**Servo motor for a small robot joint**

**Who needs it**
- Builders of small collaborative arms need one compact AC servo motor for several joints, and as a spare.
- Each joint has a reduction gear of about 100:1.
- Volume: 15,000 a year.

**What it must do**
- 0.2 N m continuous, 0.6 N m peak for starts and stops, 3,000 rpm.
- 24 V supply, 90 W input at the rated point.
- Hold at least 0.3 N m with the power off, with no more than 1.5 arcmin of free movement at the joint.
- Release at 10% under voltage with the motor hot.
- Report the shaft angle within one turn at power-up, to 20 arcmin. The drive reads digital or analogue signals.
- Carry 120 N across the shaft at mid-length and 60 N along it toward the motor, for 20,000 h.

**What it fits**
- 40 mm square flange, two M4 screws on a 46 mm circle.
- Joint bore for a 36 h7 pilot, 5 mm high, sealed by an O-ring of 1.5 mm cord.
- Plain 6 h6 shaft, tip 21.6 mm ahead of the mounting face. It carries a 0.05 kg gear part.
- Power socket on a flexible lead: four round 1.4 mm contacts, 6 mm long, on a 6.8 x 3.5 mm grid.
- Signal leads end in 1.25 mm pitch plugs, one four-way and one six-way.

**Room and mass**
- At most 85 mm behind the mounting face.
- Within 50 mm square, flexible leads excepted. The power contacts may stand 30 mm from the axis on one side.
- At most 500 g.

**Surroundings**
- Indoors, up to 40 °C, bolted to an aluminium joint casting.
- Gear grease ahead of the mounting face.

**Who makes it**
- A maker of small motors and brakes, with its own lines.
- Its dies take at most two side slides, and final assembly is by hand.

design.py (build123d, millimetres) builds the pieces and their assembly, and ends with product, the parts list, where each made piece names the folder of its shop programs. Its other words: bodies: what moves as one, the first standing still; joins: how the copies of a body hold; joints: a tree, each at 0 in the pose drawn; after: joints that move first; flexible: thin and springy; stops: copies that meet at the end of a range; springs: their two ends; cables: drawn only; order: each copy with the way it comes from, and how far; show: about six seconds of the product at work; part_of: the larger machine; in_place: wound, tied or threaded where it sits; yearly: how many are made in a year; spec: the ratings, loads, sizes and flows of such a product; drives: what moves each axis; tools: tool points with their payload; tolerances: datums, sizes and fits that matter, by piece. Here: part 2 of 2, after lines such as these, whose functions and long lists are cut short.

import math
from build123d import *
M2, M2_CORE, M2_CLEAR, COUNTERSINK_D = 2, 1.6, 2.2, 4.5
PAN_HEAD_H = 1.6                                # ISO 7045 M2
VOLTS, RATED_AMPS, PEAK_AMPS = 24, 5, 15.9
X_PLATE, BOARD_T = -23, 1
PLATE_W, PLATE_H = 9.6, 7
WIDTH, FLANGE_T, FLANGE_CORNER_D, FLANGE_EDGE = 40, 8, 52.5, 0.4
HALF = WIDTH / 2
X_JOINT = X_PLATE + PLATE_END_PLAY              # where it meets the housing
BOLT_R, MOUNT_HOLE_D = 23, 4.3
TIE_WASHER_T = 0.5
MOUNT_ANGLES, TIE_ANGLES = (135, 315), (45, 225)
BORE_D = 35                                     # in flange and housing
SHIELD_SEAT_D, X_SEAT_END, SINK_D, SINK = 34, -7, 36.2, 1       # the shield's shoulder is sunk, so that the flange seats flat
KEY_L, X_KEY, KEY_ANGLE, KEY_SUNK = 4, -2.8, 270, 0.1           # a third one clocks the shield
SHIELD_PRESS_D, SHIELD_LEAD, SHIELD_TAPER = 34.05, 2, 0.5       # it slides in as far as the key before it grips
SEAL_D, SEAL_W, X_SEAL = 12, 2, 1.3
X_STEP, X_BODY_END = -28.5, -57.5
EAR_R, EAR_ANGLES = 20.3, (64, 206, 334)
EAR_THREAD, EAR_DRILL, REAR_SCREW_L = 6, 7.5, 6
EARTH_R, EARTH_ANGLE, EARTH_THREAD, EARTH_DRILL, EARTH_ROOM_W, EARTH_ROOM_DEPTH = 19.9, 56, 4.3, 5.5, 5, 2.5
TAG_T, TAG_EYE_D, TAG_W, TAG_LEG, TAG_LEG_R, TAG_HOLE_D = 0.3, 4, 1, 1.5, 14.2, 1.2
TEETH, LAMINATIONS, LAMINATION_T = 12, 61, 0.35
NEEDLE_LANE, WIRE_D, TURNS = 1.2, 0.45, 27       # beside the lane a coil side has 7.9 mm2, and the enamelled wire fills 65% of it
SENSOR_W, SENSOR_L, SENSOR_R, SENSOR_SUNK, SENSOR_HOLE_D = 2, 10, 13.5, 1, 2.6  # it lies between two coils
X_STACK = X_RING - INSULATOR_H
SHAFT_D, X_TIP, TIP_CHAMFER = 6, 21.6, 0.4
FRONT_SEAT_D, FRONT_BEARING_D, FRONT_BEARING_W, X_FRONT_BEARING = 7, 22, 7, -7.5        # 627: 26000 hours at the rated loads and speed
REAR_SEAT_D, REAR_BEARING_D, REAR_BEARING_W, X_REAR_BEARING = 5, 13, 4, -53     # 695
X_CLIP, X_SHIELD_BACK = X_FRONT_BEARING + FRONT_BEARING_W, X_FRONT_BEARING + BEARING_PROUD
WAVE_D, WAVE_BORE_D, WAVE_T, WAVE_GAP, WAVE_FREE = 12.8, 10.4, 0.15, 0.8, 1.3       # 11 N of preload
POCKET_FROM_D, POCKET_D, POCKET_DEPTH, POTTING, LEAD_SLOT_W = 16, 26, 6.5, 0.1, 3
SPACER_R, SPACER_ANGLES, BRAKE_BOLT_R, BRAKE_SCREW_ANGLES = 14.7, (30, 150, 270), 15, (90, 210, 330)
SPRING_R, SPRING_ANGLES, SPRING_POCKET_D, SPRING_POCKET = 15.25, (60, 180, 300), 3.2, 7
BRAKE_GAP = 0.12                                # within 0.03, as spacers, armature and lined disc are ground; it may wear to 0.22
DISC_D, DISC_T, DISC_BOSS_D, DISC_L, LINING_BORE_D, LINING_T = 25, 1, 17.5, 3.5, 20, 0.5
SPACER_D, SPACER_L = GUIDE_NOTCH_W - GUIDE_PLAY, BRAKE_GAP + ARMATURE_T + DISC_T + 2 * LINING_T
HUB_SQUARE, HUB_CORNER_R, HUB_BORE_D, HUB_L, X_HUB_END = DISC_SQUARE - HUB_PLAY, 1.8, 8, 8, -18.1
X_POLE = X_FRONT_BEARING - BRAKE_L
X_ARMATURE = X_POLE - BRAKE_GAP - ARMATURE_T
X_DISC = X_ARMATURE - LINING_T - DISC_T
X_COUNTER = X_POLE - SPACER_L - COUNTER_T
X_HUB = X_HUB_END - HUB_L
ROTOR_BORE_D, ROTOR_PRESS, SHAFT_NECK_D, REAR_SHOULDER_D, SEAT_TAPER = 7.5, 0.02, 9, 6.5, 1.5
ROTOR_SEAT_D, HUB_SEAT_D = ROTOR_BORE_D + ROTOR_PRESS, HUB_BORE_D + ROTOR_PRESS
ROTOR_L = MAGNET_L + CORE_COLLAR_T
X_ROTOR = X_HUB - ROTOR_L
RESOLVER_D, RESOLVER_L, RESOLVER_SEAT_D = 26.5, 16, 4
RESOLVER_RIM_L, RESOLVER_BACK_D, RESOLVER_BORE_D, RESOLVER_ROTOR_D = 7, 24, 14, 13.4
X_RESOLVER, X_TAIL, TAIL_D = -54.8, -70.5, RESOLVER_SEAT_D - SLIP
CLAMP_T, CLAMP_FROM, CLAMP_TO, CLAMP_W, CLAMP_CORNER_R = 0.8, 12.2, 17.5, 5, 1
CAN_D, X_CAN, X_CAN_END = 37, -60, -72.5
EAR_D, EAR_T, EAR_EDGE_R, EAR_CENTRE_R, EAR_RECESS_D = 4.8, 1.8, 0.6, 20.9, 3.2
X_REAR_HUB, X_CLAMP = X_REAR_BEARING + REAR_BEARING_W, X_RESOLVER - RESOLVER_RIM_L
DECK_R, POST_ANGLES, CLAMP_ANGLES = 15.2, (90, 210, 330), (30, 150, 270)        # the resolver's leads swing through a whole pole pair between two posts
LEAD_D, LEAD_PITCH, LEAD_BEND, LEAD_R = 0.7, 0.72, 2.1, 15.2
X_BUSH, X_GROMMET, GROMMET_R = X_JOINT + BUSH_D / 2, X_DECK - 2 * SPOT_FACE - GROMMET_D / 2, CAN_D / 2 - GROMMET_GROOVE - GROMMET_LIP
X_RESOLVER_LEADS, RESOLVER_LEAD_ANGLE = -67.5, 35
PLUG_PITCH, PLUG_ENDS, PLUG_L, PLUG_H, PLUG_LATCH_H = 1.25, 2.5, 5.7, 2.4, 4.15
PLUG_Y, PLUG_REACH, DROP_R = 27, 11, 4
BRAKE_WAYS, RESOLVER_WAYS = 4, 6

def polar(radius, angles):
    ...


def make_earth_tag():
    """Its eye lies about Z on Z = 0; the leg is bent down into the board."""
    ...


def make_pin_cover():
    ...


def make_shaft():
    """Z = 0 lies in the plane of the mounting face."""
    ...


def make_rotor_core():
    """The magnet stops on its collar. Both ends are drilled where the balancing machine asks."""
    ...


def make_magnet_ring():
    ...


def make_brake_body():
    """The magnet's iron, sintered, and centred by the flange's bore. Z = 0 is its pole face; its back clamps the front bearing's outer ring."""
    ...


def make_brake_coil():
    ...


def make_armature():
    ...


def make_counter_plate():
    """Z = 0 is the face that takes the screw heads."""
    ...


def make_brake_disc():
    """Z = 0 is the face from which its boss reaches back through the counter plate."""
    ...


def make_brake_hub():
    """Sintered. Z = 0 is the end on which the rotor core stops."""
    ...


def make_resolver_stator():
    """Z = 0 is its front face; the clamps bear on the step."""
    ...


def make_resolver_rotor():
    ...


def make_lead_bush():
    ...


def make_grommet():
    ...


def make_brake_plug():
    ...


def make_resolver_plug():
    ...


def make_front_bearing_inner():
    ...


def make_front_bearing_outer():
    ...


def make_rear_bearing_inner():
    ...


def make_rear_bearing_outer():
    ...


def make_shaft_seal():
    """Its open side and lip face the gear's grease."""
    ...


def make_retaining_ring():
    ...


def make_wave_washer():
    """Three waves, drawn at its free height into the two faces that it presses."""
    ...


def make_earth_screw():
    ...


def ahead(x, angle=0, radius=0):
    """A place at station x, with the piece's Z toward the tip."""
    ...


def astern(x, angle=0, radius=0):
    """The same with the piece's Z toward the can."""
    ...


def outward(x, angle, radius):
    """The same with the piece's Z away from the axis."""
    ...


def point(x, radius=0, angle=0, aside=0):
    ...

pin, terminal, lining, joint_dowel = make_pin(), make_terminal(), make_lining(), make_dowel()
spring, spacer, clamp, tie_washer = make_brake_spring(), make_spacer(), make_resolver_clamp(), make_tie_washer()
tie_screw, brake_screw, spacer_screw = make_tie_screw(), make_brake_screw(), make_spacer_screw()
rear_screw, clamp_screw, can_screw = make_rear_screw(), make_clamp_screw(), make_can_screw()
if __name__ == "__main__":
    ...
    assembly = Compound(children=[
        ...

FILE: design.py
        ahead(X_PLATE) * Pos(0, HALF) * make_pin_cover(),  # Pin cover-1
        ahead(X_JOINT, EARTH_ANGLE, EARTH_R) * make_earth_tag(),  # Earth tag-1
        ahead(X_JOINT + TAG_T, EARTH_ANGLE, EARTH_R) * make_earth_screw(),  # Earth screw-1
        ahead(0) * make_shaft(),  # Shaft-1
        ahead(X_ROTOR) * make_rotor_core(),  # Rotor core-1
        ahead(X_ROTOR) * make_magnet_ring(),  # Magnet ring-1
        ahead(X_FRONT_BEARING) * make_front_bearing_inner(),  # Front bearing inner-1
        ahead(X_FRONT_BEARING) * make_front_bearing_outer(),  # Front bearing outer-1
        ahead(X_REAR_BEARING) * make_rear_bearing_inner(),  # Rear bearing inner-1
        ahead(X_REAR_BEARING) * make_rear_bearing_outer(),  # Rear bearing outer-1
        ahead(X_CLIP) * make_retaining_ring(),  # Retaining ring-1
        ahead(X_REAR_BEARING - (WAVE_GAP + WAVE_FREE) / 2) * make_wave_washer(),  # Wave washer-1
        ahead(X_SEAL) * make_shaft_seal(),  # Shaft seal-1
        ahead(X_POLE) * make_brake_body(),  # Brake body-1
        ahead(X_POLE + 2 * POTTING) * make_brake_coil(),  # Brake coil-1
        *[ahead(X_POLE - BRAKE_GAP, a, SPRING_R) * spring for a in SPRING_ANGLES],  # Brake spring
        ahead(X_ARMATURE) * make_armature(),  # Armature-1
        ahead(X_DISC) * make_brake_disc(),  # Brake disc-1
        ahead(X_DISC + DISC_T) * lining,  # Lining-1
        ahead(X_DISC - LINING_T) * lining,  # Lining-2
        ahead(X_COUNTER) * make_counter_plate(),  # Counter plate-1
        *[ahead(X_POLE - SPACER_L, a, SPACER_R) * spacer for a in SPACER_ANGLES],  # Spacer
        *[astern(X_COUNTER, a, SPACER_R) * spacer_screw for a in SPACER_ANGLES],  # Spacer screw
        *[astern(X_POLE, a, BRAKE_BOLT_R) * brake_screw for a in BRAKE_SCREW_ANGLES],  # Brake screw
        ahead(X_HUB) * make_brake_hub(),  # Brake hub-1
        *[astern(X_STEP, a, BOLT_R) * tie_washer for a in TIE_ANGLES],  # Tie washer
        *[astern(X_STEP - TIE_WASHER_T, a, BOLT_R) * tie_screw for a in TIE_ANGLES],  # Tie screw
        *[astern(X_BODY_END - EAR_T, a, EAR_R) * rear_screw for a in EAR_ANGLES],  # Rear screw
        ahead(X_RESOLVER) * make_resolver_stator(),  # Resolver stator-1
        ahead(X_RESOLVER - RESOLVER_L) * make_resolver_rotor(),  # Resolver rotor-1
        *[astern(X_CLAMP, a, DECK_R) * clamp for a in CLAMP_ANGLES],  # Resolver clamp
        *[astern(X_CLAMP - CLAMP_T, a, DECK_R) * clamp_screw for a in CLAMP_ANGLES],  # Clamp screw
        *[astern(X_CAN_END, a, DECK_R) * can_screw for a in POST_ANGLES],  # Can screw
        outward(X_BUSH, 0, BORE_D / 2) * make_lead_bush(),  # Lead bush-1
        outward(X_GROMMET, 0, GROMMET_R) * make_grommet(),  # Grommet-1
        Pos(X_BUSH - PLUG_REACH, PLUG_Y) * Rot(0, 0, 180) * make_brake_plug(),  # Brake plug-1
        Pos(X_GROMMET + PLUG_REACH, PLUG_Y) * make_resolver_plug(),  # Resolver plug-1
    ])


def copies(piece, count):
    return [f"{piece}-{k + 1}" for k in range(count)]


def put(names, way, travel):
    return {"put": [names] if isinstance(names, str) else names, "from": way, "travel": travel}


def radial(angle):
    return [0, *polar(1, [angle])[0]]


def lead(colour, inside, x, along, aside, way, place):
    """A lead with its way inside. It leaves at station x, so far along and aside in its bundle, and drops to its place in a plug ahead (1) or astern (-1)."""
    rest, y = PLUG_H / 2, PLUG_Y + aside
    outside = [([x + along, PLUG_Y - DROP_R, HALF + aside], radial(0)), ([x + along, y, HALF - DROP_R], BELOW), ([x + along, y, rest + DROP_R], BELOW),
               ([x + way * DROP_R, y, rest - way * along], [way, 0, 0]), ([x + way * PLUG_REACH, PLUG_Y + place * PLUG_PITCH, rest], [way, 0, 0])]
    return {"d": LEAD_D, "finish": f"{colour} plastic", "through": [["frame", *stop] for stop in inside + outside]}


def brake_lead(side):
    """Out of the coil, back through the notches of armature and counter plate, and out through the bush."""
    along, aside, start = LEAD_PITCH / 2, side * LEAD_PITCH / 2, X_POLE + POCKET_DEPTH / 2
    inside = [(point(start, POCKET_D / 2 - POTTING, 0, aside), radial(0)), (point(start - LEAD_BEND, LEAD_R, 0, aside), REAR),
              (point(X_BUSH + along + LEAD_BEND, LEAD_R, 0, aside), REAR), (point(X_BUSH + along, LEAD_R + LEAD_BEND, 0, aside), radial(0))]
    return lead("yellow", inside, X_BUSH, along, aside, -1, side * 1.5)


def sensor_lead(side):
    """Forward between the coils, through the connection ring, and out through the bush."""
    along, aside = -LEAD_PITCH / 2, side * LEAD_PITCH / 2
    inside = [(point(X_STACK - SENSOR_SUNK, SENSOR_R + 1.5 * aside), FRONT), (point(X_BUSH + along - LEAD_BEND, SENSOR_R, 0, aside), FRONT),
              (point(X_BUSH + along, SENSOR_R + LEAD_BEND, 0, aside), radial(0))]
    return lead("white", inside, X_BUSH, along, aside, -1, side * 0.5)


def resolver_lead(k, colour):
    """Round the resolver and out through the grommet, in which it can slide until the resolver is phased."""
    along, aside = (k % 3 - 1) * LEAD_PITCH, (k // 3 - 0.5) * LEAD_PITCH
    swing, middle = RESOLVER_LEAD_ANGLE / 2, (RESOLVER_BACK_D / 2 + GROMMET_R) / 2
    inside = [(point(X_RESOLVER_LEADS + along, RESOLVER_BACK_D / 2, RESOLVER_LEAD_ANGLE, aside), radial(RESOLVER_LEAD_ANGLE)),
              (point((X_RESOLVER_LEADS + X_GROMMET) / 2 + along, middle + aside, swing), radial(swing - 90)),
              (point(X_GROMMET + along, GROMMET_R, 0, aside), radial(0))]
    return lead(colour, inside, X_GROMMET, along, aside, 1, k - (RESOLVER_WAYS - 1) / 2)


FRONT, REAR, ABOVE, BELOW = [1, 0, 0], [-1, 0, 0], [0, 0, 1], [0, 0, -1]
GREY, BRIGHT = "#8c8686 paint", "stainless steel"
RESOLVER = "frameless brushless resolver, size 10, 26.5 x 16, bore 4, one speed, 7 V 10 kHz"
STACK, COILS, TERMINALS = copies("Lamination", LAMINATIONS), copies("Coil", TEETH), copies("Terminal", 2 * TEETH)

product = {
    "name": "AC servo motor with brake and resolver for a robot joint, 40 mm flange",
    "yearly": 15000,
    "part_of": "joint of a collaborative robot arm",
    "pieces": {
        "Housing": {"folder": "housing", "material": "aluminium 6063-T6", "finish": GREY},
        "Flange": {"folder": "flange", "material": "aluminium A380", "finish": GREY},
        "Front shield": {"folder": "front_shield", "material": "aluminium 6061-T6", "finish": "aluminium"},
        "Rear shield": {"folder": "rear_shield", "material": "aluminium A380", "finish": GREY},
        "Can": {"folder": "can", "material": "stainless steel 304", "finish": BRIGHT},
        "Dowel": {"bought": "ISO2338 2x6"},
        "Key pin": {"bought": "ISO2338 2x4"},
        "Lamination": {"folder": "lamination", "material": "electrical steel M270-35A", "finish": "steel"},
        "End insulator": {"folder": "end_insulator", "material": "PPS-GF40", "finish": "black plastic"},
        "Terminal": {"bought": "bobbin pin 0.5 square x 4.5, tinned", "material": "phosphor bronze", "finish": "tin", "grams": 0.01},
        "Coil": {"bought": f"enamelled copper wire {WIRE_D} mm, grade 1, class F, {TURNS} turns", "material": "copper", "finish": "copper", "grams": 2.2},
        "Winding sensor": {"bought": "slot temperature sensor Pt1000, insulated, 1.2 x 2 x 10, to 200 C", "finish": "white plastic", "grams": 0.1},
        "Connection ring": {"folder": "connection_ring", "material": "FR4", "finish": "#555151 plastic"},
        "Pin": {"folder": "pin", "material": "brass C260", "finish": "gold"},
        "Pin cover": {"folder": "pin_cover", "material": "PET", "finish": "#555151 plastic"},
        "Earth tag": {"bought": "solder tag M2, angled, tinned", "material": "brass C260", "finish": "tin", "grams": 0.04},
        "Earth screw": {"bought": "ISO7045 M2x4"},
        "Shaft": {"folder": "shaft", "material": "stainless steel 420", "finish": BRIGHT},
        "Rotor core": {"folder": "rotor_core", "material": "free-cutting steel 11SMnPb30", "finish": "steel"},
        "Magnet ring": {"bought": "sintered NdFeB ring magnet N40SH, 10 poles, 18.3 x 14.5 x 21.5", "finish": "dark grey paint", "grams": 15.8},
        "Front bearing inner": {"bought": "BEARING 627"},
        "Front bearing outer": {"bought": "BEARING 627"},
        "Rear bearing inner": {"bought": "BEARING 695"},
        "Rear bearing outer": {"bought": "BEARING 695"},
        "Retaining ring": {"bought": "retaining ring DIN 471 7 x 0.8", "material": "spring steel", "finish": "blackened steel", "grams": 0.1, "flexible": True},
        "Wave washer": {"bought": "wave spring washer 12.8 x 10.4 x 0.15, 1.3 free, for a 13 mm bearing", "material": "spring steel", "finish": "blackened steel", "grams": 0.05, "flexible": True},
        "Shaft seal": {"bought": "radial shaft seal G 6 x 12 x 2 NBR", "material": "rubber NBR", "finish": "black rubber", "grams": 0.4},
        "Brake body": {"folder": "brake_body", "material": "sintered steel", "finish": "blackened steel"},
        "Brake coil": {"bought": "self-bonded coil 24 V 7.2 W, class F, 1080 turns of 0.14 mm", "material": "copper", "finish": "copper", "grams": 10},
        "Brake spring": {"folder": "brake_spring", "material": "spring steel", "finish": "steel"},
        "Armature": {"folder": "armature", "material": "steel DC01", "finish": "nickel"},
        "Brake disc": {"folder": "brake_disc", "material": "stainless steel 303", "finish": BRIGHT},
        "Lining": {"bought": "organic friction lining 25 x 20 x 0.5", "finish": "#4a3f36 plastic", "grams": 0.2},
        "Counter plate": {"folder": "counter_plate", "material": "steel DC01", "finish": "nickel"},
        "Spacer": {"folder": "spacer", "material": "stainless steel 303", "finish": BRIGHT},
        "Spacer screw": {"bought": "ISO10642 M2x10"},
        "Brake screw": {"bought": "ISO4762 M2x12"},
        "Brake hub": {"folder": "brake_hub", "material": "sintered steel", "finish": "blackened steel"},
        "Tie washer": {"bought": "ISO7089 M2.5", "finish": BRIGHT},
        "Tie screw": {"bought": "ISO4762 M2.5x12", "finish": BRIGHT},
        "Rear screw": {"bought": f"button head socket screw M2 x {REAR_SCREW_L}, head 3.5 x 1.3, class 10.9", "material": "bolt steel 23MnB4", "finish": "zinc steel", "grams": 0.2,
                       "threads": [{"male": True, "d": M2, "pitch": 0.4, "from": [0, 0, 0], "to": [0, 0, -REAR_SCREW_L]}]},
        "Resolver stator": {"bought": RESOLVER, "finish": "steel", "grams": 29},
        "Resolver rotor": {"bought": RESOLVER, "finish": "steel", "grams": 11},
        "Resolver clamp": {"folder": "resolver_clamp", "material": "stainless steel 304", "finish": BRIGHT},
        "Clamp screw": {"bought": "ISO7045 M2x4"},
        "Can screw": {"bought": "ISO7045 M2x4"},
        "Lead bush": {"bought": "silicone sleeving 2.5 x 2, cut to 5 and slit", "material": "silicone", "finish": "white rubber", "grams": 0.01},
        "Grommet": {"bought": "cable grommet for a 5 mm hole, bore 2.4", "material": "silicone", "finish": "black rubber", "grams": 0.1},
        "Brake plug": {"bought": "plug JST GHR-04V-S with crimp contacts, 4 ways, 1 A 50 V", "finish": "ivory plastic", "grams": 0.1},
        "Resolver plug": {"bought": "plug JST GHR-06V-S with crimp contacts, 6 ways, 1 A 50 V", "finish": "ivory plastic", "grams": 0.15},
    },
    "bodies": {
        "frame": ["Housing-1"],
        "rotor": ["Shaft-1", "Rotor core-1", "Magnet ring-1", "Brake hub-1", "Front bearing inner-1", "Rear bearing inner-1", "Retaining ring-1", "Resolver rotor-1"],
        "armature": ["Armature-1"],
        "disc": ["Brake disc-1", "Lining-1", "Lining-2"],
    },
    # Every screw is locked with a medium-strength anaerobic compound.
    "joins": [
        *[[piece, "Flange-1", "press"] for piece in ("Front shield-1", "Key pin-1", "Dowel-1", "Dowel-2")],
        ["Shaft seal-1", "Front shield-1", "press"],
        *[[a, b, "weld"] for a, b in zip(STACK, STACK[1:])],                    # laser, along the three grooves
        *[[sheet, "Housing-1", "glue"] for sheet in STACK],                     # heat-cured epoxy
        *[[terminal, "End insulator-1", "press"] for terminal in TERMINALS],
        *[[COILS[k // 2], terminal, "solder"] for k, terminal in enumerate(TERMINALS)],
        *[[piece, "Connection ring-1", "solder"] for piece in (*TERMINALS, *copies("Pin", 4), "Earth tag-1")],
        ["Winding sensor-1", "Coil-9", "glue"],                                 # the winding's varnish
        ["Connection ring-1", "Housing-1", "glue"],                             # neutral-curing (alkoxy) silicone sealant round the pin plate
        ["Pin cover-1", "Connection ring-1", "glue"],
        *[[piece, "Shaft-1", "press"] for piece in ("Rotor core-1", "Brake hub-1", "Front bearing inner-1", "Rear bearing inner-1")],
        ["Magnet ring-1", "Rotor core-1", "glue"],
        ["Resolver rotor-1", "Shaft-1", "glue"],                                # retaining compound, over its whole length
        ["Retaining ring-1", "Shaft-1", "snap"],
        ["Brake coil-1", "Brake body-1", "glue"],                               # potted
        ["Lining-1", "Brake disc-1", "glue"],
        ["Lining-2", "Brake disc-1", "glue"],
        ["Lead bush-1", "Flange-1", "glue"],                                    # neutral-curing (alkoxy) silicone sealant, which also grips the leads
        ["Grommet-1", "Can-1", "glue"],                                         # likewise
    ],
    # Hub, core and shield hold by their interference alone, so both sides of these fits are held close.
    "tolerances": {
        "Shaft": {"features": [{"at": [HUB_SEAT_D / 2, 0, X_HUB + HUB_L / 2], "size": "js5"}, {"at": [ROTOR_SEAT_D / 2, 0, X_ROTOR + ROTOR_L / 2], "size": "js5"}]},
        "Brake hub": {"features": [{"at": [HUB_BORE_D / 2, 0, HUB_L / 2], "size": "H6"}]},
        "Rotor core": {"features": [{"at": [ROTOR_BORE_D / 2, 0, ROTOR_L / 2], "size": "H6"}]},
        "Front shield": {"features": [{"at": [SHIELD_PRESS_D / 2, 0, X_KEY], "size": "h6"}]},
        "Flange": {"features": [{"at": [SHIELD_SEAT_D / 2, 0, X_KEY], "size": "H6"}]},
    },
    # The springs hold the armature at 0; the brake coil pulls it across the gap, and that frees disc and shaft.
    "joints": [
        {"name": "brake", "type": "slide", "on": "frame", "moves": "armature", "at": point(X_ARMATURE), "axis": FRONT, "range": [0, BRAKE_GAP]},
        {"name": "shaft", "type": "hinge", "on": "frame", "moves": "rotor", "at": point(0), "axis": FRONT, "after": {"brake": BRAKE_GAP}},
        {"name": "disc float", "type": "slide", "on": "rotor", "moves": "disc", "at": point(X_DISC), "axis": FRONT, "range": [0, BRAKE_GAP], "after": {"brake": BRAKE_GAP}},
    ],
    "stops": [
        {"joint": "brake", "at": 0, "between": ["Armature-1", "Lining-1"]},
        {"joint": "brake", "at": BRAKE_GAP, "between": ["Armature-1", "Brake body-1"]},
        {"joint": "disc float", "at": 0, "between": ["Lining-2", "Counter plate-1"]},
        {"joint": "disc float", "at": BRAKE_GAP, "between": ["Lining-1", "Armature-1"]},
    ],
    "springs": [{"copy": name, "from": ["frame", point(X_POLE + SPRING_POCKET, SPRING_R, a)], "to": ["armature", point(X_POLE - BRAKE_GAP, SPRING_R, a)]}
                for name, a in zip(copies("Brake spring", 3), SPRING_ANGLES)],
    # Shaft: 0.041 N m/A and 0.16 ohm a phase, 5 A rated and 15.9 A peak, 3000 rpm. Its 18 W of copper loss, when hot, and the brake's 5 to 7 W
    #   leave through housing and flange into the joint's casting; the drive cuts out when the winding sensor reads 145 C.
    # Brake: springs of 40 N, two faces at radius 11.3 and a friction of 0.4 hold 0.36 N m. At 120 C and 10% short of its voltage the coil
    #   pulls 84 N across the new gap, and still beats the springs at 0.22.
    "drives": [{"joint": "shaft", "by": ["Coil-1", "Magnet ring-1"], "rated": 0.2, "peak": 0.6, "speed": 18000, "brake": True}],
    "tools": [{"on": "Shaft-1", "at": point(X_TIP), "payload_kg": 0.05}],       # the gear's wave generator
    # Supplies, all from the robot's joint drive, which limits their currents and whose stop circuit cuts the first two:
    #   U, V, W   24 V link, 5 A rated, 15.9 A peak: pins, connection ring, terminals, coils, star point in the ring
    #   brake     24 V, 0.3 A, from an output with its own suppressor: brake plug, ways 1 and 4, two yellow leads, brake coil
    #   sensor    1 mA: brake plug, ways 2 and 3, two white leads, winding sensor
    #   resolver  7 V at 10 kHz, 50 mA on ways 1 and 2; cosine on 3 and 4, sine on 5 and 6: resolver plug, six leads
    #   earth     lower far pin, connection ring, earth tag, earth screw, housing; the joint faces are bare, so it reaches flange and shields too
    "cables": [
        *[brake_lead(side) for side in (-1, 1)],
        *[sensor_lead(side) for side in (-1, 1)],
        *[resolver_lead(k, colour) for k, colour in enumerate(("white", "orange", "red", "black", "yellow", "blue"))],
    ],
    "order": [
        {"group": "bobbin", "steps": [{"put": ["End insulator-1"]}, put(TERMINALS, FRONT, 5)]},
        {"group": "board", "steps": [{"put": ["Connection ring-1"]}, put(copies("Pin", 4), REAR, 10), put("Pin cover-1", FRONT, 5), put("Earth tag-1", FRONT, 5)]},
        {"group": "stator", "steps": [
            {"put": STACK[:1]},
            *[put(sheet, FRONT, 5) for sheet in STACK[1:]],     # then the stack is welded, and its slots are coated
            put("@bobbin", FRONT, 10),
            put("End insulator-2", REAR, 10),
            {"put": COILS, "in_place": "wound"},
            put("@board", FRONT, 10),
            put("Winding sensor-1", FRONT, 20)]},       # then the stator is tested and varnished
        {"group": "disc", "steps": [{"put": ["Brake disc-1"]}, put("Lining-1", FRONT, 5), put("Lining-2", REAR, 5)]},
        {"group": "brake", "steps": [
            {"put": ["Brake body-1"]},
            put("Brake coil-1", REAR, 10),
            put(copies("Brake spring", 3), REAR, 10),
            put("Armature-1", REAR, 10),
            put(copies("Spacer", 3), REAR, 10),
            put("@disc", REAR, 10),
            put("Counter plate-1", REAR, 10),
            put(copies("Spacer screw", 3), REAR, 15)]},
        {"group": "front end", "steps": [
            {"put": ["Flange-1"]},
            put("Key pin-1", BELOW, 5),
            put("Front shield-1", FRONT, 15),
            put("Shaft seal-1", REAR, 30),
            put(copies("Dowel", 2), REAR, 10)]},
        {"group": "rotor", "steps": [
            {"put": ["Shaft-1"]},
            put("Brake hub-1", REAR, 55),
            put("Rotor core-1", REAR, 50),
            put("Magnet ring-1", REAR, 50),     # centred by a fixture while it cures; then the rotor is balanced and magnetised
            put(["Rear bearing inner-1", "Rear bearing outer-1"], REAR, 25),
            put("@brake", FRONT, 50),           # released, so that its disc finds the hub
            put(["Front bearing inner-1", "Front bearing outer-1"], FRONT, 35),
            put("Retaining ring-1", FRONT, 30),
            put("@front end", FRONT, 50),
            put(copies("Brake screw", 3), REAR, 65),
            put("Lead bush-1", REAR, 5)]},
        {"group": "rear end", "steps": [{"put": ["Rear shield-1"]}, put("Wave washer-1", FRONT, 10)]},
        {"group": "cover", "steps": [{"put": ["Can-1"]}, put("Grommet-1", FRONT, 10)]},
        {"put": ["Housing-1"]},
        put("@stator", FRONT, 40),
        put("Earth screw-1", FRONT, 10),
        put("@rotor", FRONT, 55),               # the sensor's leads are laid into the bush before the joint closes
        put(copies("Tie washer", 2), REAR, 45),
        put(copies("Tie screw", 2), REAR, 55),
        put("@rear end", REAR, 25),
        put(copies("Rear screw", 3), REAR, 20),
        put("Resolver rotor-1", REAR, 20),
        put("Resolver stator-1", REAR, 20),
        put(copies("Resolver clamp", 3), REAR, 15),
        put(copies("Clamp screw", 3), REAR, 15),        # tightened when the resolver is phased; its leads are still free then
        put("@cover", REAR, 20),
        put(copies("Can screw", 3), REAR, 10),
        put(["Brake plug-1", "Resolver plug-1"], ABOVE, 10),
    ],
    "show": [
        {"move": {"brake": BRAKE_GAP}, "seconds": 0.4},
        {"move": {"disc float": BRAKE_GAP / 2}, "seconds": 0.2},
        {"move": {"shaft": 1080}, "seconds": 2.6},
        {"move": {"shaft": 0}, "seconds": 2.2},
        {"move": {"disc float": 0}, "seconds": 0.2},
        {"move": {"brake": 0}, "seconds": 0.4},
    ],
    "spec": {
        "grams": 410,
        "size": [X_TIP - X_CAN_END + PAN_HEAD_H, None, WIDTH + PLATE_H],
        "volts": VOLTS,
        "watts": 90,
        "mates": [["Flange-1", "PCD 46"]],
        "loads": [{"on": "Shaft-1", "newtons": 120, "way": [0, 0, -1], "at": point(X_TIP / 2)},
                  {"on": "Shaft-1", "newtons": 60, "way": REAR, "at": point(X_TIP)}],
    },
}
